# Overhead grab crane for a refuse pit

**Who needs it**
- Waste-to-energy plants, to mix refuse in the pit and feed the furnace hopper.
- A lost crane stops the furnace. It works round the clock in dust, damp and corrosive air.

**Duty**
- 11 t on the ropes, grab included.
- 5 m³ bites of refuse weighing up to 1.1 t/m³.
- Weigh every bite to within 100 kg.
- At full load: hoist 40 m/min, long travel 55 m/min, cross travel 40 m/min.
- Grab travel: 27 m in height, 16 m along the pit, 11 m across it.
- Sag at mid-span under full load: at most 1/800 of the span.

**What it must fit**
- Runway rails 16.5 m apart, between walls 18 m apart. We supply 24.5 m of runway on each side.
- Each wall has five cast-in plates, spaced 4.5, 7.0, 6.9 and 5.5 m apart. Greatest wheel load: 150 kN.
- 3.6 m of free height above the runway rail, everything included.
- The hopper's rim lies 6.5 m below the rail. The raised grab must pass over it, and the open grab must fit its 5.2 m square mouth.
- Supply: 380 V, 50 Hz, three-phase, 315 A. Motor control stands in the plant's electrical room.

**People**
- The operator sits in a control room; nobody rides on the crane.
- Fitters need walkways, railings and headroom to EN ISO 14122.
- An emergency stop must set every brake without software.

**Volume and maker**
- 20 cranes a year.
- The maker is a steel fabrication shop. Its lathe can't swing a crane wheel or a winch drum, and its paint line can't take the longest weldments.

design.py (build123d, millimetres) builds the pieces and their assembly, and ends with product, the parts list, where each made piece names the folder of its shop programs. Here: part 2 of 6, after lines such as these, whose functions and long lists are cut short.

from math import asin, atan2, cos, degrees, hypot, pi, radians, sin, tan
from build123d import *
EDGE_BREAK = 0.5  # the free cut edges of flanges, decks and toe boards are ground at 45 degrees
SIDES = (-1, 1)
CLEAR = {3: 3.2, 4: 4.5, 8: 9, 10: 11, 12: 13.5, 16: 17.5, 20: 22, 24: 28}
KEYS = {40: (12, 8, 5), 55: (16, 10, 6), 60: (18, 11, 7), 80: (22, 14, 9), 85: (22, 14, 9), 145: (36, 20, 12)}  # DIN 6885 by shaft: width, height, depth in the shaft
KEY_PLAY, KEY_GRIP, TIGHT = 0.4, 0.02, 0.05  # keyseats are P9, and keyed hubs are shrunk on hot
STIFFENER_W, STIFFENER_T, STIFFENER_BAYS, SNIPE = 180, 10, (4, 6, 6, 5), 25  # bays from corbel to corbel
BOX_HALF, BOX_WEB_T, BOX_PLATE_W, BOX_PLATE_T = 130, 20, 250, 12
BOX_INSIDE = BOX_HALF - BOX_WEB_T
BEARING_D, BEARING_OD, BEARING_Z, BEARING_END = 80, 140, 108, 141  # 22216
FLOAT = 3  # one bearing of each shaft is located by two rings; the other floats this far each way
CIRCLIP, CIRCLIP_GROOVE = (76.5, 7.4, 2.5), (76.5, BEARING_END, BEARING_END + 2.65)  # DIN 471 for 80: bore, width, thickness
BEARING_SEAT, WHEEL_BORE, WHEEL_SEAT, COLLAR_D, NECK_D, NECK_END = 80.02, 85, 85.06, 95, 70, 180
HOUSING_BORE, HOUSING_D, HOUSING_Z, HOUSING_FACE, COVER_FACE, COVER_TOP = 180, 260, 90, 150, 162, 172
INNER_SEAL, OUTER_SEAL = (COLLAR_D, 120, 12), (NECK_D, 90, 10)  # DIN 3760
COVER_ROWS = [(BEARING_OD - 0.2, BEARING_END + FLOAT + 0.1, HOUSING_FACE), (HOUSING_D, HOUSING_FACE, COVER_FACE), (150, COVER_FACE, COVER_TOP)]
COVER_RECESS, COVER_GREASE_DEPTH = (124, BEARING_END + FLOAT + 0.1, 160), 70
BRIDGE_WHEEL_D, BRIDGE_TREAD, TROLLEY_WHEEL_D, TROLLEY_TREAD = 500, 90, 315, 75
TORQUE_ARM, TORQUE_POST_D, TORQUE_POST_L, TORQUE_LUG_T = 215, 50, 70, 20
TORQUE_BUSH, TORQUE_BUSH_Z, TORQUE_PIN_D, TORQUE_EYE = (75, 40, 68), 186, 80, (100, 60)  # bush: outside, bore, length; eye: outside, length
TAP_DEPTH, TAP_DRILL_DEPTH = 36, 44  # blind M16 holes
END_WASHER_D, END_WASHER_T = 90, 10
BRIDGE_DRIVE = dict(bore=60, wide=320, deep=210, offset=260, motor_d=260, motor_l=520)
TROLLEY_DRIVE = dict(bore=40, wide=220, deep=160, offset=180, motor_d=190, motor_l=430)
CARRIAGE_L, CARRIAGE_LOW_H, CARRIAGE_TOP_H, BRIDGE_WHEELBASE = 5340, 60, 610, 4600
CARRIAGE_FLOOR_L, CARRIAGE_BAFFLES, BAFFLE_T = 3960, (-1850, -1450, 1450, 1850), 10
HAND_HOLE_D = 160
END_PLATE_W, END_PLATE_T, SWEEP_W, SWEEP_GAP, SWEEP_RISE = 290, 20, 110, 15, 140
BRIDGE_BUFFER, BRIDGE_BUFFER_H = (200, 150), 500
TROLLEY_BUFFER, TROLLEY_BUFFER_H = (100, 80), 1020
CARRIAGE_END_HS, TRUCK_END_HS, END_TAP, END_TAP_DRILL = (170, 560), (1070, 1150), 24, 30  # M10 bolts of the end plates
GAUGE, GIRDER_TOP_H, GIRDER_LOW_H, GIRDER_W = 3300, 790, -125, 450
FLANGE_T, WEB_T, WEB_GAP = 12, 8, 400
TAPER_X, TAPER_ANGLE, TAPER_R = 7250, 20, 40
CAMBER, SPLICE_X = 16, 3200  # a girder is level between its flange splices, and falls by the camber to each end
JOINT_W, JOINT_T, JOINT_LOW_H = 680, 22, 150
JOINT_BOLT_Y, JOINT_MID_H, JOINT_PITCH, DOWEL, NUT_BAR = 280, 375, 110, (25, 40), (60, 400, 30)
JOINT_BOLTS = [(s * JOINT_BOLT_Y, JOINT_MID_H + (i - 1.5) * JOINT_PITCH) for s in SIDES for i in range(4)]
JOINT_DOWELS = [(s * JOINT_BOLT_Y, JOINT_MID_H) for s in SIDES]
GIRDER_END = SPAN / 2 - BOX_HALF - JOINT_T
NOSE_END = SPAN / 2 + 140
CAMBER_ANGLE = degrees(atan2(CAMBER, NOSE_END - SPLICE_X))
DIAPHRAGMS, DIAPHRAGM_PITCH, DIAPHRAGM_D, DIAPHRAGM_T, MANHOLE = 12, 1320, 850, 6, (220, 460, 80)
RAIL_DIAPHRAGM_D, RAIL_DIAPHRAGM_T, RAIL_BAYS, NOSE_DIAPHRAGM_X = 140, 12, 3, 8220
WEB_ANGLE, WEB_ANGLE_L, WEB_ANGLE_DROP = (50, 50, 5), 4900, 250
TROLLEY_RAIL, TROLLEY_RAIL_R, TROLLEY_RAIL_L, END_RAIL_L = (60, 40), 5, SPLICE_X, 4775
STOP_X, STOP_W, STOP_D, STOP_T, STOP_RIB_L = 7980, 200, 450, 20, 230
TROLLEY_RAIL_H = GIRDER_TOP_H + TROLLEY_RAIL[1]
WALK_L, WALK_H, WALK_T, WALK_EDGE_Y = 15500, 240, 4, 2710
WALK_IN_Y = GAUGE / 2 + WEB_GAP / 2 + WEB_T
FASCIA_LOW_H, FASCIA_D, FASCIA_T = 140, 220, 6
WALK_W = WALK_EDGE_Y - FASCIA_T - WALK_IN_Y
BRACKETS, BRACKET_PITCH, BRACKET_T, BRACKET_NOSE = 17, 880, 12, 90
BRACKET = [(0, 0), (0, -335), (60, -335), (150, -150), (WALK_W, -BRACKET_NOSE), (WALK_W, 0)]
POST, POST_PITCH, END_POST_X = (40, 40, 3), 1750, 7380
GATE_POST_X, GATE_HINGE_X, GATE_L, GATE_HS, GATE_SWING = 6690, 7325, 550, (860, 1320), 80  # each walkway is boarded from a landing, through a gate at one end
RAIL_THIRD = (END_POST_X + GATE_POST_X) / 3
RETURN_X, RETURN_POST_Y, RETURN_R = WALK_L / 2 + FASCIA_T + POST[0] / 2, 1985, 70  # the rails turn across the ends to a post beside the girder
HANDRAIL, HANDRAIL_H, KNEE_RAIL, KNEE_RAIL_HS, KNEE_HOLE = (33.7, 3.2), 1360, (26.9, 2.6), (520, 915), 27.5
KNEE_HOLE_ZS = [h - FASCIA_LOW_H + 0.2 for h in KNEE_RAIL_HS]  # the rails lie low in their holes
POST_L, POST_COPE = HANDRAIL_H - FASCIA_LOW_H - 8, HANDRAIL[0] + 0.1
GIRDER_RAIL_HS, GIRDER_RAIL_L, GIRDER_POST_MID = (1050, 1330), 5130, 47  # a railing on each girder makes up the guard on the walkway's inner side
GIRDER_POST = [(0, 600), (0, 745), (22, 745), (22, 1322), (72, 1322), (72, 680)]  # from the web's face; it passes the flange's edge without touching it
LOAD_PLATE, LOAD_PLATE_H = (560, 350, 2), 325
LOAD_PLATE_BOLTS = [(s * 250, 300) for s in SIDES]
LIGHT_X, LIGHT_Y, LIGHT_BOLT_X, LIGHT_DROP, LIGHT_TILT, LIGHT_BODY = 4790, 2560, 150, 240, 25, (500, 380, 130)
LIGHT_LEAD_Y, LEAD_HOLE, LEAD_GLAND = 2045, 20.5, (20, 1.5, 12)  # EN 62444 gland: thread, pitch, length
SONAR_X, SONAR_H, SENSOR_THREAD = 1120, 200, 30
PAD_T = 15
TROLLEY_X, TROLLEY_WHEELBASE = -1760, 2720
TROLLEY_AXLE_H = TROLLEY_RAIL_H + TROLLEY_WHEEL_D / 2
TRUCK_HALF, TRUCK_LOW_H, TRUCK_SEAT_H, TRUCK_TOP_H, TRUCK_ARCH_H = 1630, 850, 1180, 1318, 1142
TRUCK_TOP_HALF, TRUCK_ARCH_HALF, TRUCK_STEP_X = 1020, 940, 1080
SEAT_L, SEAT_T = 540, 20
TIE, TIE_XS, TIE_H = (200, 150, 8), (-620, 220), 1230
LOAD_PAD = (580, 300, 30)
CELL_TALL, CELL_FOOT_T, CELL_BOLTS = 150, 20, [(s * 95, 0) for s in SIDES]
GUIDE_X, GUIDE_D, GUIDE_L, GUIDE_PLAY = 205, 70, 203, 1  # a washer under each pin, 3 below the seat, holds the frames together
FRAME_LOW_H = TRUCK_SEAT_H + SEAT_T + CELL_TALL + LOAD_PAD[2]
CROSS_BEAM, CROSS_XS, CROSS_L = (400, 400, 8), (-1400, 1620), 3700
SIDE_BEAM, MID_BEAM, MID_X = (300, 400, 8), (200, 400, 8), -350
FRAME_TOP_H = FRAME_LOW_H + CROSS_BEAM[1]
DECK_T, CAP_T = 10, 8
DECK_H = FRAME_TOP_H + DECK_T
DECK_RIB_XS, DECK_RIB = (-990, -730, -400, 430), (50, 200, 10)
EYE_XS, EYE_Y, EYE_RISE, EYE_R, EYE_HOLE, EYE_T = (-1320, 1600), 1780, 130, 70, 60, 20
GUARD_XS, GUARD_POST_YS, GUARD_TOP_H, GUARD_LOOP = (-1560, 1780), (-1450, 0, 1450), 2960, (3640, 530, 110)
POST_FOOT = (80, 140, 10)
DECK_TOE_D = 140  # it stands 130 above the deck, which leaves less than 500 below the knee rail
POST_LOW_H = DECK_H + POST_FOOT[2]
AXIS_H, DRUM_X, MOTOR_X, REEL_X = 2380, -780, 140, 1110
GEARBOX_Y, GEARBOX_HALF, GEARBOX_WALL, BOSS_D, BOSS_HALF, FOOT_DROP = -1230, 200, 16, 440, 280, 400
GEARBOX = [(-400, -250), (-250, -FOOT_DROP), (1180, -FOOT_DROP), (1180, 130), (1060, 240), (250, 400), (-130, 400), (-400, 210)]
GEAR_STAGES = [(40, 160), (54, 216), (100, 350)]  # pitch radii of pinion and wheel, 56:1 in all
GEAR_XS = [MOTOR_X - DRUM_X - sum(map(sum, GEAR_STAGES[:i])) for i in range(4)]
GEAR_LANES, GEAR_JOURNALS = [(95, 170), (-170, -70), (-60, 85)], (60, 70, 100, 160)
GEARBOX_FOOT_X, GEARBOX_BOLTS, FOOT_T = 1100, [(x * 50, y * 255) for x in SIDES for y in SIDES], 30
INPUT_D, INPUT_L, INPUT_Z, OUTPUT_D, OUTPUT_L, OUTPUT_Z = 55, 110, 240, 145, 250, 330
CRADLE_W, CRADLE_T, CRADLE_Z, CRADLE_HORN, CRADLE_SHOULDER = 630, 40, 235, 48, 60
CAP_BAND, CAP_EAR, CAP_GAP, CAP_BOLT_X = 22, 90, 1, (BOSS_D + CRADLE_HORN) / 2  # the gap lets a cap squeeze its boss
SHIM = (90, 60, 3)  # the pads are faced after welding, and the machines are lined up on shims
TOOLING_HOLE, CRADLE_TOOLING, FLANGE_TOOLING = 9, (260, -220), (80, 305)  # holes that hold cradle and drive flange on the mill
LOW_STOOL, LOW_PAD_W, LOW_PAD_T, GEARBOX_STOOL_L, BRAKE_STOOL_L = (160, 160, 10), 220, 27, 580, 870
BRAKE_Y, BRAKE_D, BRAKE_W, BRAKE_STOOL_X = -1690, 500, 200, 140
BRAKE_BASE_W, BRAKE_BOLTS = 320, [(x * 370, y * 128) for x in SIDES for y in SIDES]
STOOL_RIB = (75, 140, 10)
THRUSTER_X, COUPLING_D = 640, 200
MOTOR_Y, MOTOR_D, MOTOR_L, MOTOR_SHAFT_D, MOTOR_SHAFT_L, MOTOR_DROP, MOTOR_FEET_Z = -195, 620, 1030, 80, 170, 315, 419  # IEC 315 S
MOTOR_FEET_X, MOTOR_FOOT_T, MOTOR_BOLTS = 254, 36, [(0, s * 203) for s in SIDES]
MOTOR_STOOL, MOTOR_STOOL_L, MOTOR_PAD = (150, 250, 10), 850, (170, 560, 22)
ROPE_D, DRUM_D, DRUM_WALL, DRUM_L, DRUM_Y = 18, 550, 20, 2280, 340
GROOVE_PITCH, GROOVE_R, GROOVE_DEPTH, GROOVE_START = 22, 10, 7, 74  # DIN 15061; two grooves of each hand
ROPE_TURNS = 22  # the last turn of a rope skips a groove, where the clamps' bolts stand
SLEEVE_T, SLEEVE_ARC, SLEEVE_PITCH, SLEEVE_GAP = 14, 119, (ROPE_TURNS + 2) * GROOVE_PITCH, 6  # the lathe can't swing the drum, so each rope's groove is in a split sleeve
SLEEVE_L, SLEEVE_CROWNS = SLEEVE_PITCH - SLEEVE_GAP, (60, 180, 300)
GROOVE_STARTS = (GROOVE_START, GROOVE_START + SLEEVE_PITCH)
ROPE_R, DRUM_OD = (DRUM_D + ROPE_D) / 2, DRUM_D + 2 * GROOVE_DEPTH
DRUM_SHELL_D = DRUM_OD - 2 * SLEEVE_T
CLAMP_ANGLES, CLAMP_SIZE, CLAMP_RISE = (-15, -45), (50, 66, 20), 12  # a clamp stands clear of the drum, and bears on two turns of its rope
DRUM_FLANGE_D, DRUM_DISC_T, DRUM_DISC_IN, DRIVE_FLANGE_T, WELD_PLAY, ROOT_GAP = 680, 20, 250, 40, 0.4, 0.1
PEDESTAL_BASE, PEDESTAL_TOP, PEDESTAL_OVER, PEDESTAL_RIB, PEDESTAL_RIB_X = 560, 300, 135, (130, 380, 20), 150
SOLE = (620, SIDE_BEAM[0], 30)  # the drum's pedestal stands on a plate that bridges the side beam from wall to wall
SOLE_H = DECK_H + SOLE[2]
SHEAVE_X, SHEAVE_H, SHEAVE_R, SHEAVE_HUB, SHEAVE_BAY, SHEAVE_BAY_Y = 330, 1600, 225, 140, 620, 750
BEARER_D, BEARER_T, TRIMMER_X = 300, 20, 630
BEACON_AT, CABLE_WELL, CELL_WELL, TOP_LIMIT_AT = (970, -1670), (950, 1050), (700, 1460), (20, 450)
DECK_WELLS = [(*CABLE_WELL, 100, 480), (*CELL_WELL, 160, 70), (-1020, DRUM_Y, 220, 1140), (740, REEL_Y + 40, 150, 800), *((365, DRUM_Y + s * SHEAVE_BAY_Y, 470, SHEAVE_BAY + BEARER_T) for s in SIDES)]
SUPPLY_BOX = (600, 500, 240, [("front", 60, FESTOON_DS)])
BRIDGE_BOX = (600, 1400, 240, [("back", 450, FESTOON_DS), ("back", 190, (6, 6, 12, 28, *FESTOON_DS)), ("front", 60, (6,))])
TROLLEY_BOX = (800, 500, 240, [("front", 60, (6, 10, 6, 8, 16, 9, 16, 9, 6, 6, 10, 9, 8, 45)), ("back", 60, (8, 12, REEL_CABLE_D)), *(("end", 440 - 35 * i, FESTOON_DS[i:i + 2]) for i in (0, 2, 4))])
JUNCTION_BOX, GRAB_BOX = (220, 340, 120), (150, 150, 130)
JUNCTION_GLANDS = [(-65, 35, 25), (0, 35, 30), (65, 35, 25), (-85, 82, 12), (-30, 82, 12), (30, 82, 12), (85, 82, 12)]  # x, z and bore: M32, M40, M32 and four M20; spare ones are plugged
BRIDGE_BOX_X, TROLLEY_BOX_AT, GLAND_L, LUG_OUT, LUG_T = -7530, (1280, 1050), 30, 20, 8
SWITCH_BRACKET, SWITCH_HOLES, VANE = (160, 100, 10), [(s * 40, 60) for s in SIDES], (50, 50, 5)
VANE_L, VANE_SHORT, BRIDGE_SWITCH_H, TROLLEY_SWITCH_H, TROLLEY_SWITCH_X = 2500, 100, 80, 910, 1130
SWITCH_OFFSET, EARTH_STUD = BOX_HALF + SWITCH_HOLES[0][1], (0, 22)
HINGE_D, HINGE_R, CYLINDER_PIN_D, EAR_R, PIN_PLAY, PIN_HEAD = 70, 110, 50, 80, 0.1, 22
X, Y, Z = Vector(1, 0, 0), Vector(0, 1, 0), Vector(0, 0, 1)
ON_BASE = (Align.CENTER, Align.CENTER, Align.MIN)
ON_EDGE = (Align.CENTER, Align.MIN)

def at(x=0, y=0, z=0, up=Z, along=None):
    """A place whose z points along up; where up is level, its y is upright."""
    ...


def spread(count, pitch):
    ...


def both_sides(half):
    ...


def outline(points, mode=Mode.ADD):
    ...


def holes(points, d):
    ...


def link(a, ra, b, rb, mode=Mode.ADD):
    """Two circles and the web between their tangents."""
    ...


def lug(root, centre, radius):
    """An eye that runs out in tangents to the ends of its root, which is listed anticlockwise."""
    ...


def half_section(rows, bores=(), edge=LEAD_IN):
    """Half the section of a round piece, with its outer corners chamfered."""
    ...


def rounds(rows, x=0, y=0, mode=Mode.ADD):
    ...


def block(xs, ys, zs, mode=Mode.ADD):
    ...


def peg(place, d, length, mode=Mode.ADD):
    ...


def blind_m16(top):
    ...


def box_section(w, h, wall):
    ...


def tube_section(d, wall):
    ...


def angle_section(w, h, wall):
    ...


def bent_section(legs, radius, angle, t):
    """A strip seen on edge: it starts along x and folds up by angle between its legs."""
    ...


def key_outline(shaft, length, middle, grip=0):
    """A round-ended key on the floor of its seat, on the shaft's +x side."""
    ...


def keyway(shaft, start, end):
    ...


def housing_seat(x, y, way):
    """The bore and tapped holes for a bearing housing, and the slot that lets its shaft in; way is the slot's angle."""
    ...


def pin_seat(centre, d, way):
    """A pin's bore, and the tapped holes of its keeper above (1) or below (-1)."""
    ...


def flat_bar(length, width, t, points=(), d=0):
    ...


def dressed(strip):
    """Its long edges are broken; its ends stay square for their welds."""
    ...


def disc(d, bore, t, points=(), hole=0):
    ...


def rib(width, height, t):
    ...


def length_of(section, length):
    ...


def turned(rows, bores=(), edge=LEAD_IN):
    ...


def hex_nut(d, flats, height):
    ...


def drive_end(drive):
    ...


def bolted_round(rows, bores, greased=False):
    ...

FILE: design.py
def make_open_cover():
    return bolted_round(COVER_ROWS, [COVER_RECESS, (OUTER_SEAL[1], COVER_RECESS[2], COVER_TOP)], greased=True)


def make_bearing_inner_ring():
    with BuildPart() as ring:
        revolve(half_section([(98, BEARING_Z, BEARING_END)], [(BEARING_D, BEARING_Z, BEARING_END)]), Axis.Z)
        revolve(half_section([(126, BEARING_Z + 3, BEARING_END - 3)], [(96, BEARING_Z + 3, BEARING_END - 3)], 0), Axis.Z)  # rollers and cage
    return ring.part


def make_bearing_outer_ring():
    start, end = BEARING_Z + 2.95, BEARING_END - 2.95
    return turned([(BEARING_OD, BEARING_Z, BEARING_END)], [(120, BEARING_Z, start), (126.1, start, end), (120, end, BEARING_END)], 0)


def make_locating_ring():
    return disc(BEARING_OD - 0.2, BEARING_OD - 14, FLOAT)


def make_circlip():
    bore, wide, t = CIRCLIP
    with BuildPart() as clip:
        with BuildSketch():
            add(tube_section(bore + 2 * wide, wide))
            Rectangle(wide, bore, align=ON_EDGE, mode=Mode.SUBTRACT)
        extrude(amount=t)
    return clip.part


def lip_seal(shaft, d, width):
    return turned([(d, 0, width)], [(shaft, 0, 3), (d - 6, 3, width)], 0)


def make_inner_seal():
    return lip_seal(*INNER_SEAL)


def make_outer_seal():
    return lip_seal(*OUTER_SEAL)


def make_torque_post():
    with BuildPart() as post:
        revolve(half_section([(TORQUE_POST_D, 0, TORQUE_POST_L)]), Axis.Z)
        blind_m16(TORQUE_POST_L)
    return post.part


def make_torque_pin():
    end = TORQUE_BUSH_Z + TORQUE_BUSH[2] - 1
    with BuildPart() as pin:
        revolve(half_section([(TORQUE_PIN_D, BOX_HALF, TORQUE_BUSH_Z), (TORQUE_BUSH[1] - PIN_PLAY, TORQUE_BUSH_Z, end)]), Axis.Z)
        blind_m16(end)
    return pin.part


def make_torque_bush():
    d, bore, length = TORQUE_BUSH
    return turned([(d + TIGHT, 0, length)], [(bore, 0, length)])


def make_end_washer():
    return disc(END_WASHER_D, CLEAR[16], END_WASHER_T)


def torque_lug():
    with BuildSketch(Plane.XY.offset(BOX_HALF + TORQUE_POST_L)) as arm:
        link((0, 0), 60, (TORQUE_ARM, 0), 28)
        holes([(TORQUE_ARM, 0)], CLEAR[16])
    return arm.sketch


def finned(d, fins, z, y=0):
    """The section of a motor's ribbed frame."""
    with BuildSketch(Plane((0, y, z))) as section:
        Circle(0.43 * d)
        with PolarLocations(0.45 * d, fins, 180 / fins):
            Rectangle(0.1 * d, 0.02 * d)
    return section.sketch


def gearmotor_gland(drive):
    return 0, drive["offset"] + drive["motor_d"] / 2 + 25, drive_end(drive) + 190


def encoder_end(drive):
    return 0, drive["offset"], drive_end(drive) + drive["motor_l"] + 45


def gearmotor(drive):
    """A parallel-shaft gear case with its motor, brake cowl, encoder, terminal box, and a torque eye on either side."""
    bore, wide, deep, offset, d, length = drive.values()
    front, back = NECK_END + 5, drive_end(drive) - 5
    gland = gearmotor_gland(drive)
    with BuildPart() as case:
        with BuildSketch(Plane((0, offset / 2, front))):
            RectangleRounded(wide, offset + wide, 0.3 * wide)
        extrude(amount=deep)
        with BuildSketch(Plane.XY.offset(TORQUE_BUSH_Z + TORQUE_BUSH[2] / 2)):
            SlotCenterToCenter(2 * TORQUE_ARM, TORQUE_EYE[0])
            holes([(s * TORQUE_ARM, 0) for s in SIDES], TORQUE_BUSH[0])
        extrude(amount=TORQUE_EYE[1] / 2, both=True)
        extrude(finned(d, 20, back, offset), amount=0.55 * length)
        rounds([(d + 6, back + 0.55 * length, back + length), (70, back + length, encoder_end(drive)[2])], y=offset)
        block((-60, 60), (offset + 0.4 * d, gland[1] + 30), (back + 30, gland[2] - 20))
        peg(at(*gland, -Z), 32, 25)
        rounds([(bore + 25.1, front, back), (wide - 39, front + 39.9, back - 39.9)], mode=Mode.SUBTRACT)
    return case.part


def hollow_shaft(drive):
    bore, end = drive["bore"], drive_end(drive)
    with BuildPart() as shaft:
        revolve(half_section([(bore + 25, NECK_END, NECK_END + 45), (drive["wide"] - 40, NECK_END + 45, end - 45), (bore + 25, end - 45, end)], [(bore, NECK_END, end)]), Axis.Z)
        keyway(bore, NECK_END, end)
    return shaft.part


def make_bridge_gearmotor():
    return gearmotor(BRIDGE_DRIVE)


def make_bridge_gearmotor_output():
    return hollow_shaft(BRIDGE_DRIVE)


def make_trolley_gearmotor():
    return gearmotor(TROLLEY_DRIVE)


def make_trolley_gearmotor_output():
    return hollow_shaft(TROLLEY_DRIVE)


def buffer(d, length):
    with BuildPart() as pad:
        Cylinder(d / 2, length, align=ON_BASE)
        fillet(pad.edges().sort_by(Axis.Z)[-1], d / 8)
        rounds([(20, -END_PLATE_T, 0)])
    return pad.part


def make_bridge_buffer():
    return buffer(*BRIDGE_BUFFER)


def make_trolley_buffer():
    return buffer(*TROLLEY_BUFFER)


# ---------------------------------------------------------------- end carriages and girders


def end_bolts(heights):
    return [(s * (BOX_HALF - BOX_WEB_T / 2), h) for s in SIDES for h in heights]


def web_end_holes(half, heights):
    return [at(s * half, h, BOX_WEB_T / 2, X * -s) for s in SIDES for h in heights]


def tap_web_ends(half, heights):
    for mouth in web_end_holes(half, heights):
        for d, depth in ((10, END_TAP), (8.5, END_TAP_DRILL)):
            peg(mouth, d, depth, Mode.SUBTRACT)


def make_carriage_web():
    low, top = CARRIAGE_LOW_H + BOX_PLATE_T, CARRIAGE_TOP_H - BOX_PLATE_T
    with BuildPart() as web:
        with BuildSketch():
            outline(both_sides([(CARRIAGE_L / 2, low), (CARRIAGE_L / 2, top)]))
            holes([(0, (low + top) / 2)], HAND_HOLE_D)
            for s in SIDES:
                housing_seat(s * BRIDGE_WHEELBASE / 2, BRIDGE_WHEEL_D / 2, 90 - 90 * s)
                for points, d in ((JOINT_BOLTS, CLEAR[20]), (JOINT_DOWELS, DOWEL[0])):
                    holes([(s * GAUGE / 2 + y, h) for y, h in points], d)
        extrude(amount=BOX_WEB_T)
        tap_web_ends(CARRIAGE_L / 2, CARRIAGE_END_HS)
    return web.part


def make_nut_bar():
    return flat_bar(*NUT_BAR, [(0, h) for h in spread(4, JOINT_PITCH)], 20)


def make_carriage_top():
    return dressed(flat_bar(CARRIAGE_L, BOX_PLATE_W, BOX_PLATE_T))


def make_carriage_floor():
    return flat_bar(CARRIAGE_FLOOR_L, BOX_PLATE_W, BOX_PLATE_T)


def make_carriage_baffle():
    with BuildPart() as plate:
        with BuildSketch() as shape:
            Rectangle(2 * BOX_INSIDE, CARRIAGE_TOP_H - CARRIAGE_LOW_H - 2 * BOX_PLATE_T)
            chamfer(shape.vertices(), SNIPE)
        extrude(amount=BAFFLE_T)
    return plate.part


def sweep_plate(rail, top, buffer_h, bolt_hs):
    """It closes a wheel box, carries the buffer, and reaches down to sweep the rail."""
    with BuildPart() as plate:
        with BuildSketch():
            outline(both_sides([(SWEEP_W / 2, rail + SWEEP_GAP), (END_PLATE_W / 2, rail + SWEEP_RISE), (END_PLATE_W / 2, top)]))
            holes([(0, buffer_h)], 20)
            holes(end_bolts(bolt_hs), CLEAR[10])
        extrude(amount=END_PLATE_T)
    return plate.part


def make_carriage_end_plate():
    return sweep_plate(0, CARRIAGE_TOP_H, BRIDGE_BUFFER_H, CARRIAGE_END_HS)


def fall(x):
    """How far the camber has fallen at x."""
    return max(abs(x) - SPLICE_X, 0) * tan(radians(CAMBER_ANGLE))


def cambered(x, h=GIRDER_TOP_H - FLANGE_T):
    """The frame of the length of girder in which x lies; the end lengths tilt about the splice at height h."""
    end = (x > SPLICE_X) - (x < -SPLICE_X)
    return Pos(end * SPLICE_X, 0, h) * Rot(0, end * CAMBER_ANGLE, 0) * Pos(-end * SPLICE_X, 0, -h)


def make_girder_middle_flange():
    return dressed(flat_bar(2 * SPLICE_X, GIRDER_W, FLANGE_T))


def make_girder_top_flange():
    return dressed(flat_bar(NOSE_END - SPLICE_X, GIRDER_W, FLANGE_T))


def bottom_flange_legs():
    slope = radians(TAPER_ANGLE - CAMBER_ANGLE)
    return TAPER_X - SPLICE_X, int((GIRDER_END - TAPER_X - (TAPER_R + FLANGE_T) * sin(radians(TAPER_ANGLE))) / cos(slope))


def make_girder_bottom_flange():
    with BuildPart() as flange:
        extrude(bent_section(bottom_flange_legs(), TAPER_R, TAPER_ANGLE, FLANGE_T), amount=GIRDER_W / 2, both=True)
    return dressed(flange.part)


def make_girder_web():
    low, top, nose = GIRDER_LOW_H + FLANGE_T + ROOT_GAP, GIRDER_TOP_H - FLANGE_T, CARRIAGE_TOP_H + FLANGE_T
    knee = TAPER_X + TAPER_R * tan(radians(TAPER_ANGLE / 2))
    heel = low - fall(knee) + (GIRDER_END - knee) * tan(radians(TAPER_ANGLE - CAMBER_ANGLE))
    with BuildPart() as web:
        with BuildSketch() as shape:
            outline(both_sides([(SPLICE_X, low), (knee, low - fall(knee)), (GIRDER_END, heel), (GIRDER_END, nose), (NOSE_END, nose), (NOSE_END, top - CAMBER), (SPLICE_X, top)]))
            fillet(shape.vertices().group_by(Axis.Y)[0], TAPER_R)
        extrude(amount=WEB_T)
    return web.part


def make_diaphragm():
    with BuildPart() as plate:
        with BuildSketch() as shape:
            Rectangle(WEB_GAP, DIAPHRAGM_D, align=(Align.CENTER, Align.MAX))
            chamfer(shape.vertices(), SNIPE)
            with Locations((0, -DIAPHRAGM_D / 2)):
                RectangleRounded(*MANHOLE, mode=Mode.SUBTRACT)
            with Locations(*((s * WEB_GAP / 2, WEB_ANGLE[1] / 2 - WEB_ANGLE_DROP) for s in SIDES)):
                RectangleRounded(2 * WEB_ANGLE[0] + 10, WEB_ANGLE[1] + 20, 8, mode=Mode.SUBTRACT)
        extrude(amount=DIAPHRAGM_T)
    return plate.part


def make_rail_diaphragm():
    """It carries the trolley rail between two full diaphragms."""
    with BuildPart() as plate:
        with BuildSketch() as shape:
            Rectangle(WEB_GAP, RAIL_DIAPHRAGM_D, align=(Align.CENTER, Align.MAX))
            chamfer(shape.vertices().group_by(Axis.Y)[-1], SNIPE)
        extrude(amount=RAIL_DIAPHRAGM_T)
    return plate.part


def make_web_stiffener():
    return length_of(angle_section(*WEB_ANGLE), WEB_ANGLE_L)


def make_girder_joint_plate():
    with BuildPart() as plate:
        with BuildSketch():
            outline(both_sides([(JOINT_W / 2, JOINT_LOW_H), (JOINT_W / 2, CARRIAGE_TOP_H)]))
            holes(JOINT_BOLTS, CLEAR[20])
            holes(JOINT_DOWELS, DOWEL[0])
        extrude(amount=JOINT_T)
    return plate.part


def make_girder_seat():
    return flat_bar(NOSE_END - GIRDER_END, GIRDER_W, FLANGE_T)


def make_girder_cap():
    return flat_bar(GIRDER_W, GIRDER_TOP_H - CAMBER - CARRIAGE_TOP_H, CAP_T, [(0, 0)], CAP_T + 2)  # the hole vents the box


def trolley_rail(length):
    with BuildPart() as rail:
        with BuildSketch():
            RectangleRounded(*TROLLEY_RAIL, TROLLEY_RAIL_R)
        extrude(amount=length)
    return rail.part


def make_trolley_rail():
    return trolley_rail(TROLLEY_RAIL_L)


def make_trolley_end_rail():
    return trolley_rail(END_RAIL_L)


def make_trolley_stop():
    with BuildPart() as plate:
        with BuildSketch() as shape:
            Rectangle(STOP_W, STOP_D, align=ON_EDGE)
            chamfer(shape.vertices().group_by(Axis.Y)[-1], 2 * SNIPE)
        extrude(amount=STOP_T)
    return plate.part


def make_stop_rib():
    with BuildPart() as plate:
        with BuildSketch() as shape:
            Rectangle(STOP_RIB_L, STOP_D - SNIPE, align=Align.MIN)
            chamfer(shape.vertices().sort_by(Axis((0, 0, 0), (1, 1, 0)))[-1], 2 * SNIPE)
        extrude(amount=STOP_T)
    return plate.part


# ---------------------------------------------------------------- walkways and their fittings


def make_walkway_bracket():
    with BuildPart() as bracket:
        with BuildSketch():
            outline(BRACKET)
        extrude(amount=BRACKET_T)
    return bracket.part


def make_walkway_tie():
    """It backs a post that has no bracket near it."""
    return flat_bar(WALK_W, BRACKET_NOSE, BRACKET_T)


def make_near_walkway():
    middle = WALK_IN_Y + WALK_W / 2
    with BuildPart() as deck:
        with BuildSketch():
            Rectangle(WALK_L, WALK_W)
            holes([(s * LIGHT_X + t * LIGHT_BOLT_X, middle - LIGHT_Y) for s in SIDES for t in SIDES], CLEAR[12])
            holes([(s * x, middle - LIGHT_LEAD_Y) for s in SIDES for x in (LIGHT_X, SONAR_X)], LEAD_HOLE)
        extrude(amount=WALK_T)
    return deck.part


def make_far_walkway():
    return flat_bar(WALK_L, WALK_W, WALK_T, [(-BRIDGE_BOX_X, y) for y in box_lugs(BRIDGE_BOX)], CLEAR[12])


def make_near_toe_board():
    middle = FASCIA_LOW_H + FASCIA_D / 2
    with BuildPart() as board:
        with BuildSketch():
            Rectangle(WALK_L, FASCIA_D)
            holes([(x, h - middle) for x, h in LOAD_PLATE_BOLTS], CLEAR[12])
            holes([(s * SONAR_X, SONAR_H - middle) for s in SIDES], SENSOR_THREAD + 1)
        extrude(amount=FASCIA_T)
    return dressed(board.part)


def make_far_toe_board():
    return dressed(flat_bar(WALK_L, FASCIA_D, FASCIA_T))


def make_end_toe_board():
    return dressed(flat_bar(WALK_EDGE_Y - WALK_IN_Y, FASCIA_D, FASCIA_T))


def make_railing_post():
    with BuildPart() as post:
        extrude(box_section(*POST), amount=POST_L)
        with Locations(at(z=HANDRAIL_H - FASCIA_LOW_H, up=X)):
            Hole(POST_COPE / 2, POST[0])
        with Locations(*(at(z=z, up=X) for z in KNEE_HOLE_ZS)):
            Hole(KNEE_HOLE / 2)
    return post.part


def make_handrail():
    return length_of(tube_section(*HANDRAIL), RAIL_THIRD)


def make_knee_rail():
    return length_of(tube_section(*KNEE_RAIL), RAIL_THIRD)


def return_legs():
    """From the far face of the end post to the corner, and on to the far face of the post beside the girder."""
    return RETURN_X - END_POST_X + POST[0] / 2, WALK_EDGE_Y + POST[1] - RETURN_POST_Y


def return_rail(size):
    along, over = return_legs()
    with BuildPart() as rail:
        with BuildLine() as path:
            FilletPolyline((0, 0), (along, 0), (along, over), radius=RETURN_R)
        sweep(Plane.YZ * tube_section(*size), path.wire())
    return rail.part


def make_end_handrail():
    return return_rail(HANDRAIL)


def make_end_knee_rail():
    return return_rail(KNEE_RAIL)


def make_girder_post():
    with BuildPart() as post:
        with BuildSketch():
            outline(GIRDER_POST)
            holes([(GIRDER_POST_MID, GIRDER_RAIL_HS[0] + 0.2)], KNEE_HOLE)
            holes([(GIRDER_POST_MID, GIRDER_RAIL_HS[1])], POST_COPE)
        extrude(amount=BRACKET_T)
    return post.part


def make_girder_knee_rail():
    return length_of(tube_section(*KNEE_RAIL), GIRDER_RAIL_L)


def make_girder_handrail():
    return length_of(tube_section(*HANDRAIL), GIRDER_RAIL_L)


def make_knee_rail_stub():
    """The lowest rail can't turn across an end that a gearmotor fills."""
    return length_of(tube_section(*KNEE_RAIL), return_legs()[0])


def make_gate_hinge():
    """About the gate's axis: a back plate for the post, two knuckles, the spring case with its stops, and the switch."""
    (low, top), back = GATE_HS, END_POST_X - POST[0] / 2 - GATE_HINGE_X
    with BuildPart() as hinge:
        block((back - 6, back), (-15, 15), (low - 60, top + 20))
        for start, end in ((low - 60, low - 20.2), (top - 59.8, top - 20.2)):
            rounds([(44, start, end)])
            block((0, back), (-15, 15), (start, end))
        block((-20, 20), (-18, 18), (low - 150, low - 60))
        rounds([(20.2, low - 60, top)], mode=Mode.SUBTRACT)
    return hinge.part


def make_gate_leaf():
    low, top = GATE_HS
    with BuildPart() as leaf:
        with BuildLine(Plane.XZ) as path:
            FilletPolyline((0, top), (-GATE_L, top), (-GATE_L, low), (0, low), radius=RETURN_R)
        sweep(Plane((0, 0, top), z_dir=X) * tube_section(*KNEE_RAIL), path.wire())
        rounds([(20, low - 59, top), (40, low - 20, top - 60), (40, top - 20, top + 20)])
    return leaf.part


def tube_plug(d, wall):
    return turned([(d - 2 * wall + TIGHT, -15, 0), (d, 0, 5)])


def make_handrail_plug():
    return tube_plug(*HANDRAIL)


def make_knee_rail_plug():
    return tube_plug(*KNEE_RAIL)


def make_cable_gland():
    d, _, length = LEAD_GLAND
    with BuildPart() as body:
        revolve(half_section([(d, -length, 0), (22, 0, 26)], [(11, -length, 26)]), Axis.Z)
        add(hex_nut(d, 24, 5))
    return body.part


def make_gland_nut():
    return hex_nut(LEAD_GLAND[0], 26, 6)


def make_load_plate():
    with BuildPart() as plate:
        with BuildSketch():
            RectangleRounded(*LOAD_PLATE[:2], 10)
            holes([(x, h - LOAD_PLATE_H) for x, h in LOAD_PLATE_BOLTS], CLEAR[12])
        extrude(amount=LOAD_PLATE[2])
    return plate.part


def make_floodlight():
    wide, long, deep = LIGHT_BODY
    with BuildPart() as lamp:
        block((-wide / 2 - 6, wide / 2 + 6), (-25, 25), (-LIGHT_DROP - 25, 0))
        block((-wide / 2, wide / 2), (-25, 25), (-LIGHT_DROP - 25, -6), Mode.SUBTRACT)
        with Locations(*((s * LIGHT_BOLT_X, 0) for s in SIDES)):
            Hole(CLEAR[12] / 2)
        with Locations(Location((0, 0, -LIGHT_DROP), (LIGHT_TILT, 0, 0))):
            Box(wide, long, deep)
            with Locations((0, 0, -deep / 2)):
                Box(wide - 50, long - 50, 20, mode=Mode.SUBTRACT)  # the glass
            with Locations(*((x, 0, deep / 2) for x in spread(10, 46))):
                Box(6, long - 80, 60)
    return lamp.part


def make_ultrasonic_sensor():
    return turned([(SENSOR_THREAD, -50, 0), (110, 0, 60)], [(0, -50, 52), (90, 52, 60)], 3)


def make_proximity_switch():
    return turned([(SENSOR_THREAD, -50, 0), (40, 0, 45)])


def make_sensor_nut():
    return hex_nut(SENSOR_THREAD, 41, 8)


def make_switch_bracket():
    with BuildPart() as plate:
        with BuildSketch():
            Rectangle(*SWITCH_BRACKET[:2], align=ON_EDGE)
            holes(SWITCH_HOLES, SENSOR_THREAD + 1)
            holes([EARTH_STUD], CLEAR[12])
        extrude(amount=SWITCH_BRACKET[2])
    return plate.part


def make_switch_vane():
    return length_of(angle_section(*VANE), VANE_L)


def box_lugs(size):
    return [s * (size[0] / 2 + LUG_OUT) for s in SIDES]


def gland_d(cable_d):
    """The size over the nut of the gland for a cable."""
    return round(1.3 * cable_d + 12)


def gland(size, row, i):
    """The mouth of a cabinet's gland, with z pointing out."""
    wide, _, deep, rows = size
    face, z, cables = rows[row]
    u = spread(len(cables), ((deep if face == "end" else wide) - 20) / len(cables))[i]
    if face == "end":
        return at(-wide / 2 - GLAND_L, u, z, -X)
    side = -1 if face == "front" else 1
    return at(u, side * (deep / 2 + GLAND_L), z, Y * side)


def floor_box(size):
    """A cabinet on two lugs, with its door on the -y side, glands, and a terminal rail inside."""
    wide, high, deep, rows = size
    with BuildPart() as box:
        Box(wide + 4 * LUG_OUT, 60, LUG_T, align=ON_BASE)
        with Locations(*((x, 0) for x in box_lugs(size))):
            Hole(CLEAR[12] / 2)
        Box(wide, deep, high, align=ON_BASE)
        block((3 - wide / 2, wide / 2 - 3), (3 - deep / 2, deep / 2 - 3), (LUG_T, high - 10), Mode.SUBTRACT)
        block((15 - wide / 2, wide / 2 - 15), (-deep / 2 - 12, -deep / 2), (130, high - 15))
        peg(at(wide / 2 - 50, -deep / 2, high / 2 + 50, -Y), 30, 25)
        rounds([(22, high - 10, high)], mode=Mode.SUBTRACT)
        for row, (*_, cables) in enumerate(rows):
            for i, d in enumerate(cables):
                peg(gland(size, row, i) * OVER, gland_d(d), GLAND_L)
                peg(gland(size, row, i) * OVER, d, GLAND_L + 3, Mode.SUBTRACT)
        for x in spread(wide // 65, 60):
            block((x - 22, x + 22), (deep / 2 - 70, deep / 2 - 3), (220, 310))
    return box.part


def junction_button():
    return at(0, JUNCTION_BOX[1] / 2, JUNCTION_BOX[2] / 2, Y)


def make_junction_box():
    """A terminal box with its back on z = 0, two lugs, a lid, glands that point down, a terminal strip inside and a hole for a stop button."""
    wide, high, deep = size = JUNCTION_BOX
    with BuildPart() as box:
        Box(wide + 4 * LUG_OUT, 50, LUG_T, align=ON_BASE)
        with Locations(*((x, 0) for x in box_lugs(size))):
            Hole(CLEAR[12] / 2)
        Box(wide, high, deep, align=ON_BASE)
        block((-wide / 2 - 3, wide / 2 + 3), (-high / 2 - 3, high / 2 + 3), (deep - 20, deep))
        block((3 - wide / 2, wide / 2 - 3), (3 - high / 2, high / 2 - 10), (LUG_T, deep - 3), Mode.SUBTRACT)
        for x, z, bore in JUNCTION_GLANDS:
            peg(at(x, -high / 2, z, -Y), gland_d(bore), GLAND_L)
            peg(at(x, 3 - high / 2, z, -Y), bore, GLAND_L + 3, Mode.SUBTRACT)
        block((15 - wide / 2, wide / 2 - 15), (-25, 25), (LUG_T, 55))
        peg(junction_button() * OVER, 22, 10, Mode.SUBTRACT)
    return box.part


def make_supply_box():
    return floor_box(SUPPLY_BOX)


def make_bridge_cabinet():
    return floor_box(BRIDGE_BOX)


def make_trolley_cabinet():
    return floor_box(TROLLEY_BOX)


def make_junction_pad():
    return flat_bar(JUNCTION_BOX[0] + 6 * LUG_OUT, 80, PAD_T, [(x, 0) for x in box_lugs(JUNCTION_BOX)], 12)


def make_stop_button():
    return turned([(22, -40, 0), (36, 0, 20), (60, 20, 40)], edge=4)


# ---------------------------------------------------------------- trolley frames


def make_truck_web():
    with BuildPart() as web:
        with BuildSketch():
            outline(both_sides([(TRUCK_ARCH_HALF, TRUCK_ARCH_H), (TRUCK_TOP_HALF, TRUCK_LOW_H), (TRUCK_HALF, TRUCK_LOW_H), (TRUCK_HALF, TRUCK_SEAT_H), (TRUCK_STEP_X, TRUCK_SEAT_H), (TRUCK_TOP_HALF, TRUCK_TOP_H)]))
            for s in SIDES:
                housing_seat(s * TROLLEY_WHEELBASE / 2, TROLLEY_AXLE_H, 90 - 90 * s)
        extrude(amount=BOX_WEB_T)
        tap_web_ends(TRUCK_HALF, TRUCK_END_HS)
    return web.part


def make_truck_top():
    return flat_bar(2 * TRUCK_TOP_HALF, BOX_PLATE_W, BOX_PLATE_T)


def make_truck_floor():
    return flat_bar(2 * TRUCK_ARCH_HALF, END_PLATE_W, BOX_PLATE_T)


def make_truck_end_plate():
    return sweep_plate(TROLLEY_RAIL_H, FRAME_LOW_H - 2 * SEAT_T, TROLLEY_BUFFER_H, TRUCK_END_HS)


def make_load_cell_seat():
    with BuildPart() as seat:
        with BuildSketch():
            Rectangle(SEAT_L, END_PLATE_W)
            holes(CELL_BOLTS, 16)
            holes([(GUIDE_X, 0)], GUIDE_D + GUIDE_PLAY)
        extrude(amount=SEAT_T)
    return seat.part


def make_load_cell():
    with BuildPart() as cell:
        revolve(half_section([(130, 0, 110), (60, 110, 130), (100, 130, CELL_TALL)], edge=4), Axis.Z)
        with BuildSketch():
            RectangleRounded(240, 140, 20)
            holes(CELL_BOLTS, CLEAR[16])
        extrude(amount=CELL_FOOT_T)
        peg(at(z=CELL_TALL / 2, up=Y), 20, 90)
    return cell.part


def make_load_pad():
    return flat_bar(*LOAD_PAD, [(GUIDE_X, 0)], GUIDE_D)


def make_guide_pin():
    with BuildPart() as pin:
        revolve(half_section([(GUIDE_D - PIN_PLAY, 0, GUIDE_L)], edge=2), Axis.Z)
        blind_m16(GUIDE_L)
    return pin.part


def side_beam_ends():
    return CROSS_XS[0] + CROSS_BEAM[0] / 2, CROSS_XS[1] - CROSS_BEAM[0] / 2


def make_cross_beam():
    return length_of(box_section(*CROSS_BEAM), CROSS_L)


def make_side_beam():
    start, end = side_beam_ends()
    return length_of(box_section(*SIDE_BEAM), end - start)


def make_middle_beam():
    return length_of(box_section(*MID_BEAM), GAUGE - SIDE_BEAM[0])


def make_truck_tie():
    return length_of(box_section(*TIE), GAUGE - 2 * BOX_HALF)


def make_beam_cap():
    with BuildPart() as cap:
        with BuildSketch():
            RectangleRounded(*CROSS_BEAM[:2], 2 * CROSS_BEAM[2])
            holes([(0, SNIPE - CROSS_BEAM[1] / 2)], CAP_T + 2)  # vent and drain
        extrude(amount=CAP_T)
    return cap.part


def bearer(end, seated):
    """A plate on edge under the deck. A sheave pin may be seated in it."""
    start, pin = MID_X + MID_BEAM[0] / 2, (SHEAVE_X, SHEAVE_H - FRAME_TOP_H)
    with BuildPart() as plate:
        with BuildSketch():
            outline([(start, 0), (start, -BEARER_D), (end, -BEARER_D), (end, 0)])
            if seated:
                pin_seat(pin, HINGE_D, 1)
        extrude(amount=BEARER_T)
    return plate.part


def make_sheave_bearer():
    return bearer(side_beam_ends()[1], True)


def make_short_bearer():
    """It ends on the trimmer, clear of the reeling cable's lane."""
    return bearer(TRIMMER_X, True)


def make_deck_bearer():
    return bearer(side_beam_ends()[1], False)


def sheave_bearer_ys():
    return [DRUM_Y + s * SHEAVE_BAY_Y + t * (SHEAVE_BAY + BEARER_T) / 2 for s in SIDES for t in SIDES]


def make_bearer_trimmer():
    return flat_bar(2 * SHEAVE_BAY_Y - BEARER_T, BEARER_D, BEARER_T)


def cradle_bearer_ends():
    return side_beam_ends()[0], MID_X - MID_BEAM[0] / 2


def make_cradle_bearer():
    start, end = cradle_bearer_ends()
    return flat_bar(end - start, BEARER_D, BEARER_T)


def make_trolley_deck():
    with BuildPart() as deck:
        with BuildSketch():
            with Locations((sum(CROSS_XS) / 2, 0)):
                Rectangle(CROSS_XS[1] - CROSS_XS[0] + CROSS_BEAM[0], CROSS_L)
            holes([TOP_LIMIT_AT], SENSOR_THREAD + 1)
            for x, y, wide, long in DECK_WELLS:
                with Locations((x, y)):
                    RectangleRounded(wide, long, SNIPE, mode=Mode.SUBTRACT)
        extrude(amount=DECK_T)
        chamfer([edge for face in deck.faces().filter_by(Axis.Z) for edge in face.outer_wire().edges()], EDGE_BREAK)
    return deck.part


def make_deck_rib():
    return rib(*DECK_RIB)


def make_lifting_eye():
    with BuildPart() as eye:
        with BuildSketch():
            lug([(-EYE_R - 10, 0), (EYE_R + 10, 0)], (0, EYE_RISE), EYE_R)
            holes([(0, EYE_RISE)], EYE_HOLE)
        extrude(amount=EYE_T)
    return eye.part


def make_deck_toe_board():
    return dressed(flat_bar(CROSS_L, DECK_TOE_D, FASCIA_T))


def make_post_foot():
    return flat_bar(*POST_FOOT)


def make_guard_post():
    return length_of(box_section(*POST), GUARD_TOP_H + POST[0] / 2 - POST_LOW_H)


def make_guard_rail():
    """Half of a railing's loop: top rail, rounded end and knee rail in one length."""
    long, high, radius = GUARD_LOOP
    with BuildPart() as rail:
        with BuildLine(Plane.XZ) as path:
            FilletPolyline((0, 0), (long / 2, 0), (long / 2, -high), (0, -high), radius=radius)
        sweep(Plane.YZ * tube_section(*HANDRAIL), path.wire())
    return rail.part

# ---------------------------------------------------------------- hoist


def cap_holes():
    return [at(s * CAP_BOLT_X, 0, CRADLE_T / 2, -Y) for s in SIDES]


def make_gearbox_cradle():
    rise = AXIS_H - DECK_H
    with BuildPart() as cradle:
        with BuildSketch():
            outline(both_sides([(CRADLE_W / 2, -rise), (CRADLE_W / 2, -CRADLE_SHOULDER), (BOSS_D / 2 + CRADLE_HORN, 0)]))
            holes([(0, 0)], BOSS_D)
            holes(both_sides([CRADLE_TOOLING]), TOOLING_HOLE)
        extrude(amount=CRADLE_T)
        for mouth in cap_holes():
            for d, depth in ((16, TAP_DEPTH), (14, TAP_DRILL_DEPTH)):
                peg(mouth, d, depth, Mode.SUBTRACT)
    return cradle.part


def make_cradle_cap():
    with BuildPart() as cap:
        with BuildSketch():
            Circle(BOSS_D / 2 + CAP_BAND)
            Rectangle(BOSS_D + 2 * CRADLE_HORN, CAP_EAR, align=ON_EDGE)
            with Locations((0, CAP_GAP)):
                Rectangle(CRADLE_W, BOSS_D, align=ON_EDGE, mode=Mode.INTERSECT)
            holes([(0, 0)], BOSS_D)
        extrude(amount=CRADLE_T)
        for mouth in cap_holes():
            peg(mouth * OVER, CLEAR[16], BOSS_D, Mode.SUBTRACT)
    return cap.part


def make_shim():
    return flat_bar(*SHIM, [(0, 0)], CLEAR[24])


def make_gearbox_stool():
    return length_of(box_section(*LOW_STOOL), GEARBOX_STOOL_L)


def make_gearbox_pad():
    return flat_bar(LOW_PAD_W, GEARBOX_STOOL_L, LOW_PAD_T, GEARBOX_BOLTS, 20)


def make_brake_stool():
    return length_of(box_section(*LOW_STOOL), BRAKE_STOOL_L)


def make_stool_rib():
    return rib(*STOOL_RIB)


def make_brake_pad():
    return flat_bar(BRAKE_STOOL_L, BRAKE_BASE_W, LOW_PAD_T, BRAKE_BOLTS, 20)


def make_motor_stool():
    return length_of(box_section(*MOTOR_STOOL), MOTOR_STOOL_L)


def make_motor_pad():
    return flat_bar(*MOTOR_PAD, MOTOR_BOLTS, 24)


def bearing_stand(floor):
    with BuildPart() as pedestal:
        with BuildSketch():
            outline(both_sides([(PEDESTAL_BASE / 2, floor - AXIS_H), (PEDESTAL_TOP / 2, PEDESTAL_OVER)]))
            housing_seat(0, 0, 90)
        extrude(amount=BOX_WEB_T)
    return pedestal.part


def make_pedestal():
    return bearing_stand(DECK_H)


def make_drum_pedestal():
    return bearing_stand(SOLE_H)


def make_pedestal_sole():
    return flat_bar(*SOLE)


def make_pedestal_rib():
    return rib(*PEDESTAL_RIB)


def make_gearbox_case():
    """A three-point crane gearbox about its output axis: two bosses lie in cradles, and a foot takes the torque."""
    with BuildPart() as case:
        with BuildSketch():
            outline(GEARBOX)
        extrude(amount=GEARBOX_HALF, both=True)
        block((GEARBOX[0][0] - 45, GEARBOX[2][0] + 45), (-22, 22), (-GEARBOX_HALF - 30, GEARBOX_HALF + 30))  # split flange
        block((GEARBOX_FOOT_X - 90, GEARBOX_FOOT_X + 90), (-FOOT_DROP, FOOT_T - FOOT_DROP), (-285, 285))
        for x, d, top in zip(GEAR_XS, (170, 190, 260, BOSS_D), (240, 280, 335, 385)):
            rounds([(d, -GEARBOX_HALF - 34, GEARBOX_HALF + 34)], x)
            block((x - 10, x + 10), (15 - FOOT_DROP, top), (-GEARBOX_HALF - 25, GEARBOX_HALF + 25))
        rounds([(BOSS_D, -BOSS_HALF, BOSS_HALF), (BOSS_D - 60, BOSS_HALF, BOSS_HALF + 15)])
        rounds([(150, GEARBOX_HALF, GEARBOX_Y - BRAKE_Y - BRAKE_W / 2 - 10)], GEAR_XS[0])
        with BuildSketch(Plane.XY.offset(BOSS_HALF + 15)):
            with PolarLocations(BOSS_D / 2 - 55, 8):
                RegularPolygon(14, 6)
        extrude(amount=10)
        block((-80, 200), (400, 410), (-110, 110))  # inspection lid
        peg(at(60, 410, 0, Y), 50, 45)  # breather
        with BuildSketch():
            outline(GEARBOX)
            offset(amount=-GEARBOX_WALL, kind=Kind.INTERSECTION)
        extrude(amount=GEARBOX_HALF - GEARBOX_WALL, both=True, mode=Mode.SUBTRACT)
        for x, d, start, end in zip(GEAR_XS, GEAR_JOURNALS, (-500, -221, -221, -500), (500, 221, 221, 221)):
            rounds([(d + 0.1, start, end)], x, mode=Mode.SUBTRACT)
        for x, z in GEARBOX_BOLTS:
            peg(at(GEARBOX_FOOT_X + x, -FOOT_DROP, z, Y), CLEAR[20], FOOT_T, Mode.SUBTRACT)
    return case.part


def gear_shaft(i):
    """Shaft i of the gearbox, from the input; its gears are drawn as their pitch cylinders."""
    d, inside = GEAR_JOURNALS[i], GEARBOX_HALF - GEARBOX_WALL - 0.1
    brake = GEARBOX_Y - BRAKE_Y - BRAKE_W / 2
    with BuildPart() as shaft:
        rounds([(d, -220, 220), (d + 12, -inside, inside)])
        if i < 3:
            rounds([(2 * GEAR_STAGES[i][0] - 0.5, *GEAR_LANES[i])])
        if i > 0:
            rounds([(2 * GEAR_STAGES[i - 1][1] - 0.5, *GEAR_LANES[i - 1])])
        if i == 0:
            rounds([(d, -INPUT_Z, brake), (INPUT_D + TIGHT, -INPUT_Z - INPUT_L, brake + INPUT_L)])
            for middle in (-INPUT_Z - INPUT_L / 2, brake + INPUT_L / 2):
                extrude(key_outline(INPUT_D, INPUT_L - 15, middle), amount=KEYS[INPUT_D][1])
        if i == 3:
            rounds([(d, -OUTPUT_Z, 0), (OUTPUT_D + 2 * TIGHT, -OUTPUT_Z - OUTPUT_L, 0)])
            extrude(key_outline(OUTPUT_D, OUTPUT_L - 25, -OUTPUT_Z - OUTPUT_L / 2), amount=KEYS[OUTPUT_D][1])
    return shaft.part


def make_gearbox_input():
    return gear_shaft(0)


def make_gearbox_second_shaft():
    return gear_shaft(1)


def make_gearbox_third_shaft():
    return gear_shaft(2)


def make_gearbox_output():
    return gear_shaft(3)


def make_brake_wheel():
    half = BRAKE_W / 2
    with BuildPart() as wheel:
        revolve(half_section([(BRAKE_D, -half, half)], [(INPUT_D, -half, 30 - half), (BRAKE_D - 50, 30 - half, half)]), Axis.Z)
        revolve(half_section([(150, -half, INPUT_L - half)], [(INPUT_D, -half, INPUT_L - half)]), Axis.Z)
        keyway(INPUT_D, -half, half)
    return wheel.part


def make_shoe_brake():
    """About the wheel's axis: base, two arms with shoes, tie rod, bell crank, spring tube and thruster."""
    radius, half, floor = BRAKE_D / 2, BRAKE_W / 2, FOOT_T - FOOT_DROP
    with BuildPart() as brake:
        with BuildSketch():
            Circle(radius + 32)
            Rectangle(2 * BRAKE_D, 310, mode=Mode.INTERSECT)
        extrude(amount=half - 10, both=True)
        with BuildSketch():
            for s, top in ((-1, (-250, 400)), (1, (320, 480))):
                link((s * 170, floor + 30), 42, (s * 305, -110), 36)
                link((s * 305, -110), 36, (s * 305, 60), 38)
                link((s * 305, 60), 38, top, 30)
            link((320, 480), 48, (THRUSTER_X + 60, 365), 30)
        extrude(amount=45, both=True)
        with BuildSketch():
            link((-250, 400), 16, (320, 470), 17)
        extrude(amount=16, both=True)
        rounds([(BRAKE_D + 0.1, -half, half)], mode=Mode.SUBTRACT)
        block((BRAKE_STOOL_X - BRAKE_STOOL_L / 2, THRUSTER_X + 60), (-FOOT_DROP, floor), (-BRAKE_BASE_W / 2, BRAKE_BASE_W / 2))
        for x, d, start, end in ((440, 95, -250, 330), (440, 30, floor, 440), (THRUSTER_X, 50, floor, 380), (THRUSTER_X, 170, -320, -60), (THRUSTER_X, 140, -60, 60), (THRUSTER_X, 190, 60, 300)):
            peg(at(x, start, 0, Y), d, end - start)
        block((THRUSTER_X - 45, THRUSTER_X + 45), (-250, -150), (-130, 0))  # terminal box
        for x, z in BRAKE_BOLTS:
            peg(at(BRAKE_STOOL_X + x, -FOOT_DROP, z, Y), CLEAR[20], FOOT_T, Mode.SUBTRACT)
    return brake.part


def make_gear_coupling():
    # its two hubs and the spacer, which unbolts between them, are drawn as one
    length = MOTOR_Y - GEARBOX_Y - INPUT_Z
    far = length - MOTOR_SHAFT_L
    rows = [(110, 0, 40), (150, 40, 95), (COUPLING_D, 95, 135), (100, 135, far - 25), (COUPLING_D, far - 25, far + 15), (150, far + 15, far + 90), (125, far + 90, length)]
    with BuildPart() as coupling:
        revolve(half_section(rows, [(INPUT_D, 0, INPUT_L + 3), (40, INPUT_L + 3, far - 3), (MOTOR_SHAFT_D, far - 3, length)]), Axis.Z)
        keyway(INPUT_D, 0, INPUT_L)
        keyway(MOTOR_SHAFT_D, far, length)
    return coupling.part


def make_hoist_motor():
    """From the shaft's shoulder back: end shield, ribbed frame on feet, terminal box, fan cowl."""
    with BuildPart() as motor:
        extrude(finned(MOTOR_D, 32, 80), amount=700)
        rounds([(220, 10, 40), (540, 40, 80), (MOTOR_D, 780, MOTOR_L)])
        for s in SIDES:
            block((s * 150, s * 314), (-MOTOR_DROP, MOTOR_FOOT_T - MOTOR_DROP), (MOTOR_FEET_Z - 260, MOTOR_FEET_Z + 260))
            block((s * 150, s * 200), (-MOTOR_DROP, -170), (MOTOR_FEET_Z - 260, MOTOR_FEET_Z + 260))
        block((-150, 150), (240, 420), (130, 430))
        peg(at(0, 365, 430), 64, GLAND_L)
        rounds([(95.1, 0, MOTOR_L), (332, 149.9, 720.1)], mode=Mode.SUBTRACT)
        for s in SIDES:
            for _, z in MOTOR_BOLTS:
                peg(at(s * MOTOR_FEET_X, -MOTOR_DROP, MOTOR_FEET_Z + z, Y), CLEAR[24], MOTOR_FOOT_T, Mode.SUBTRACT)
    return motor.part


def make_hoist_rotor():
    with BuildPart() as rotor:
        revolve(half_section([(MOTOR_SHAFT_D + TIGHT, -MOTOR_SHAFT_L, 0), (95, 0, 150), (330, 150, 720), (95, 720, MOTOR_L - 5), (16, MOTOR_L - 5, MOTOR_L + 50)]), Axis.Z)
        extrude(key_outline(MOTOR_SHAFT_D, MOTOR_SHAFT_L - 30, -MOTOR_SHAFT_L / 2), amount=KEYS[MOTOR_SHAFT_D][1])
    return rotor.part


def make_hoist_encoder():
    return turned([(150, 0, 12), (105, 12, 90)], [(16.1, 0, 55), (0, 55, 90)])


def clamp_places():
    """Two clamps hold the end of each rope; their bolts stand in the groove that it skips."""
    found = []
    for hand in SIDES:
        for start in GROOVE_STARTS:
            for angle in CLAMP_ANGLES:
                z = hand * (start + (ROPE_TURNS + angle / 360) * GROOVE_PITCH)
                found.append(Rot(0, 0, angle) * at(DRUM_D / 2, 0, z, X, Y))
    return found


def make_drum_shell():
    with BuildPart() as shell:
        extrude(tube_section(DRUM_SHELL_D, DRUM_WALL), amount=DRUM_L / 2, both=True)
        with Locations(*clamp_places()):
            Hole(16 / 2, 2 * DRUM_WALL)
    return shell.part


def sleeve_holes(hand):
    """For the clamps' bolts in the last segment, and for plug welds in the others."""
    angles = [angle + 360 - SLEEVE_CROWNS[-1] for angle in CLAMP_ANGLES]
    return [Rot(0, 0, angle) * at(DRUM_OD / 2, 0, hand * (ROPE_TURNS / 2 - 1 + angle / 360) * GROOVE_PITCH, X) for angle in angles]


def drum_segment(t, length):
    with BuildPart() as segment:
        with BuildSketch(Plane.XZ.rotated((0, 0, -SLEEVE_ARC / 2))):
            with Locations((DRUM_SHELL_D / 2, 0)):
                Rectangle(t, length, align=(Align.MIN, Align.CENTER))
        revolve(axis=Axis.Z, revolution_arc=SLEEVE_ARC)
    return segment.part


def sleeve_casting(hand):
    """One segment. The three are lined up with a comb, strapped tight and welded to the shell along their seams, which are dressed to the groove."""
    blank, radius, rise = drum_segment(SLEEVE_T, SLEEVE_L), DRUM_D / 2 + GROOVE_R, GROOVE_PITCH / len(SLEEVE_CROWNS)
    with BuildPart() as groove:
        with BuildLine() as path:
            Helix(GROOVE_PITCH, rise, radius)
        with BuildSketch(Plane.XZ):
            with Locations((radius, 0)):
                Circle(GROOVE_R)
        sweep(path=path.wire(), is_frenet=True)
    with BuildPart() as sleeve:
        add(blank)
        with Locations(*(Location((0, 0, z - rise / 2), (0, 0, -SLEEVE_CROWNS[0])) for z in spread(ROPE_TURNS + 1, GROOVE_PITCH))):
            add(groove.part, mode=Mode.SUBTRACT)
        if hand < 0:
            mirror(about=Plane.XY, mode=Mode.REPLACE)
    return sleeve.part
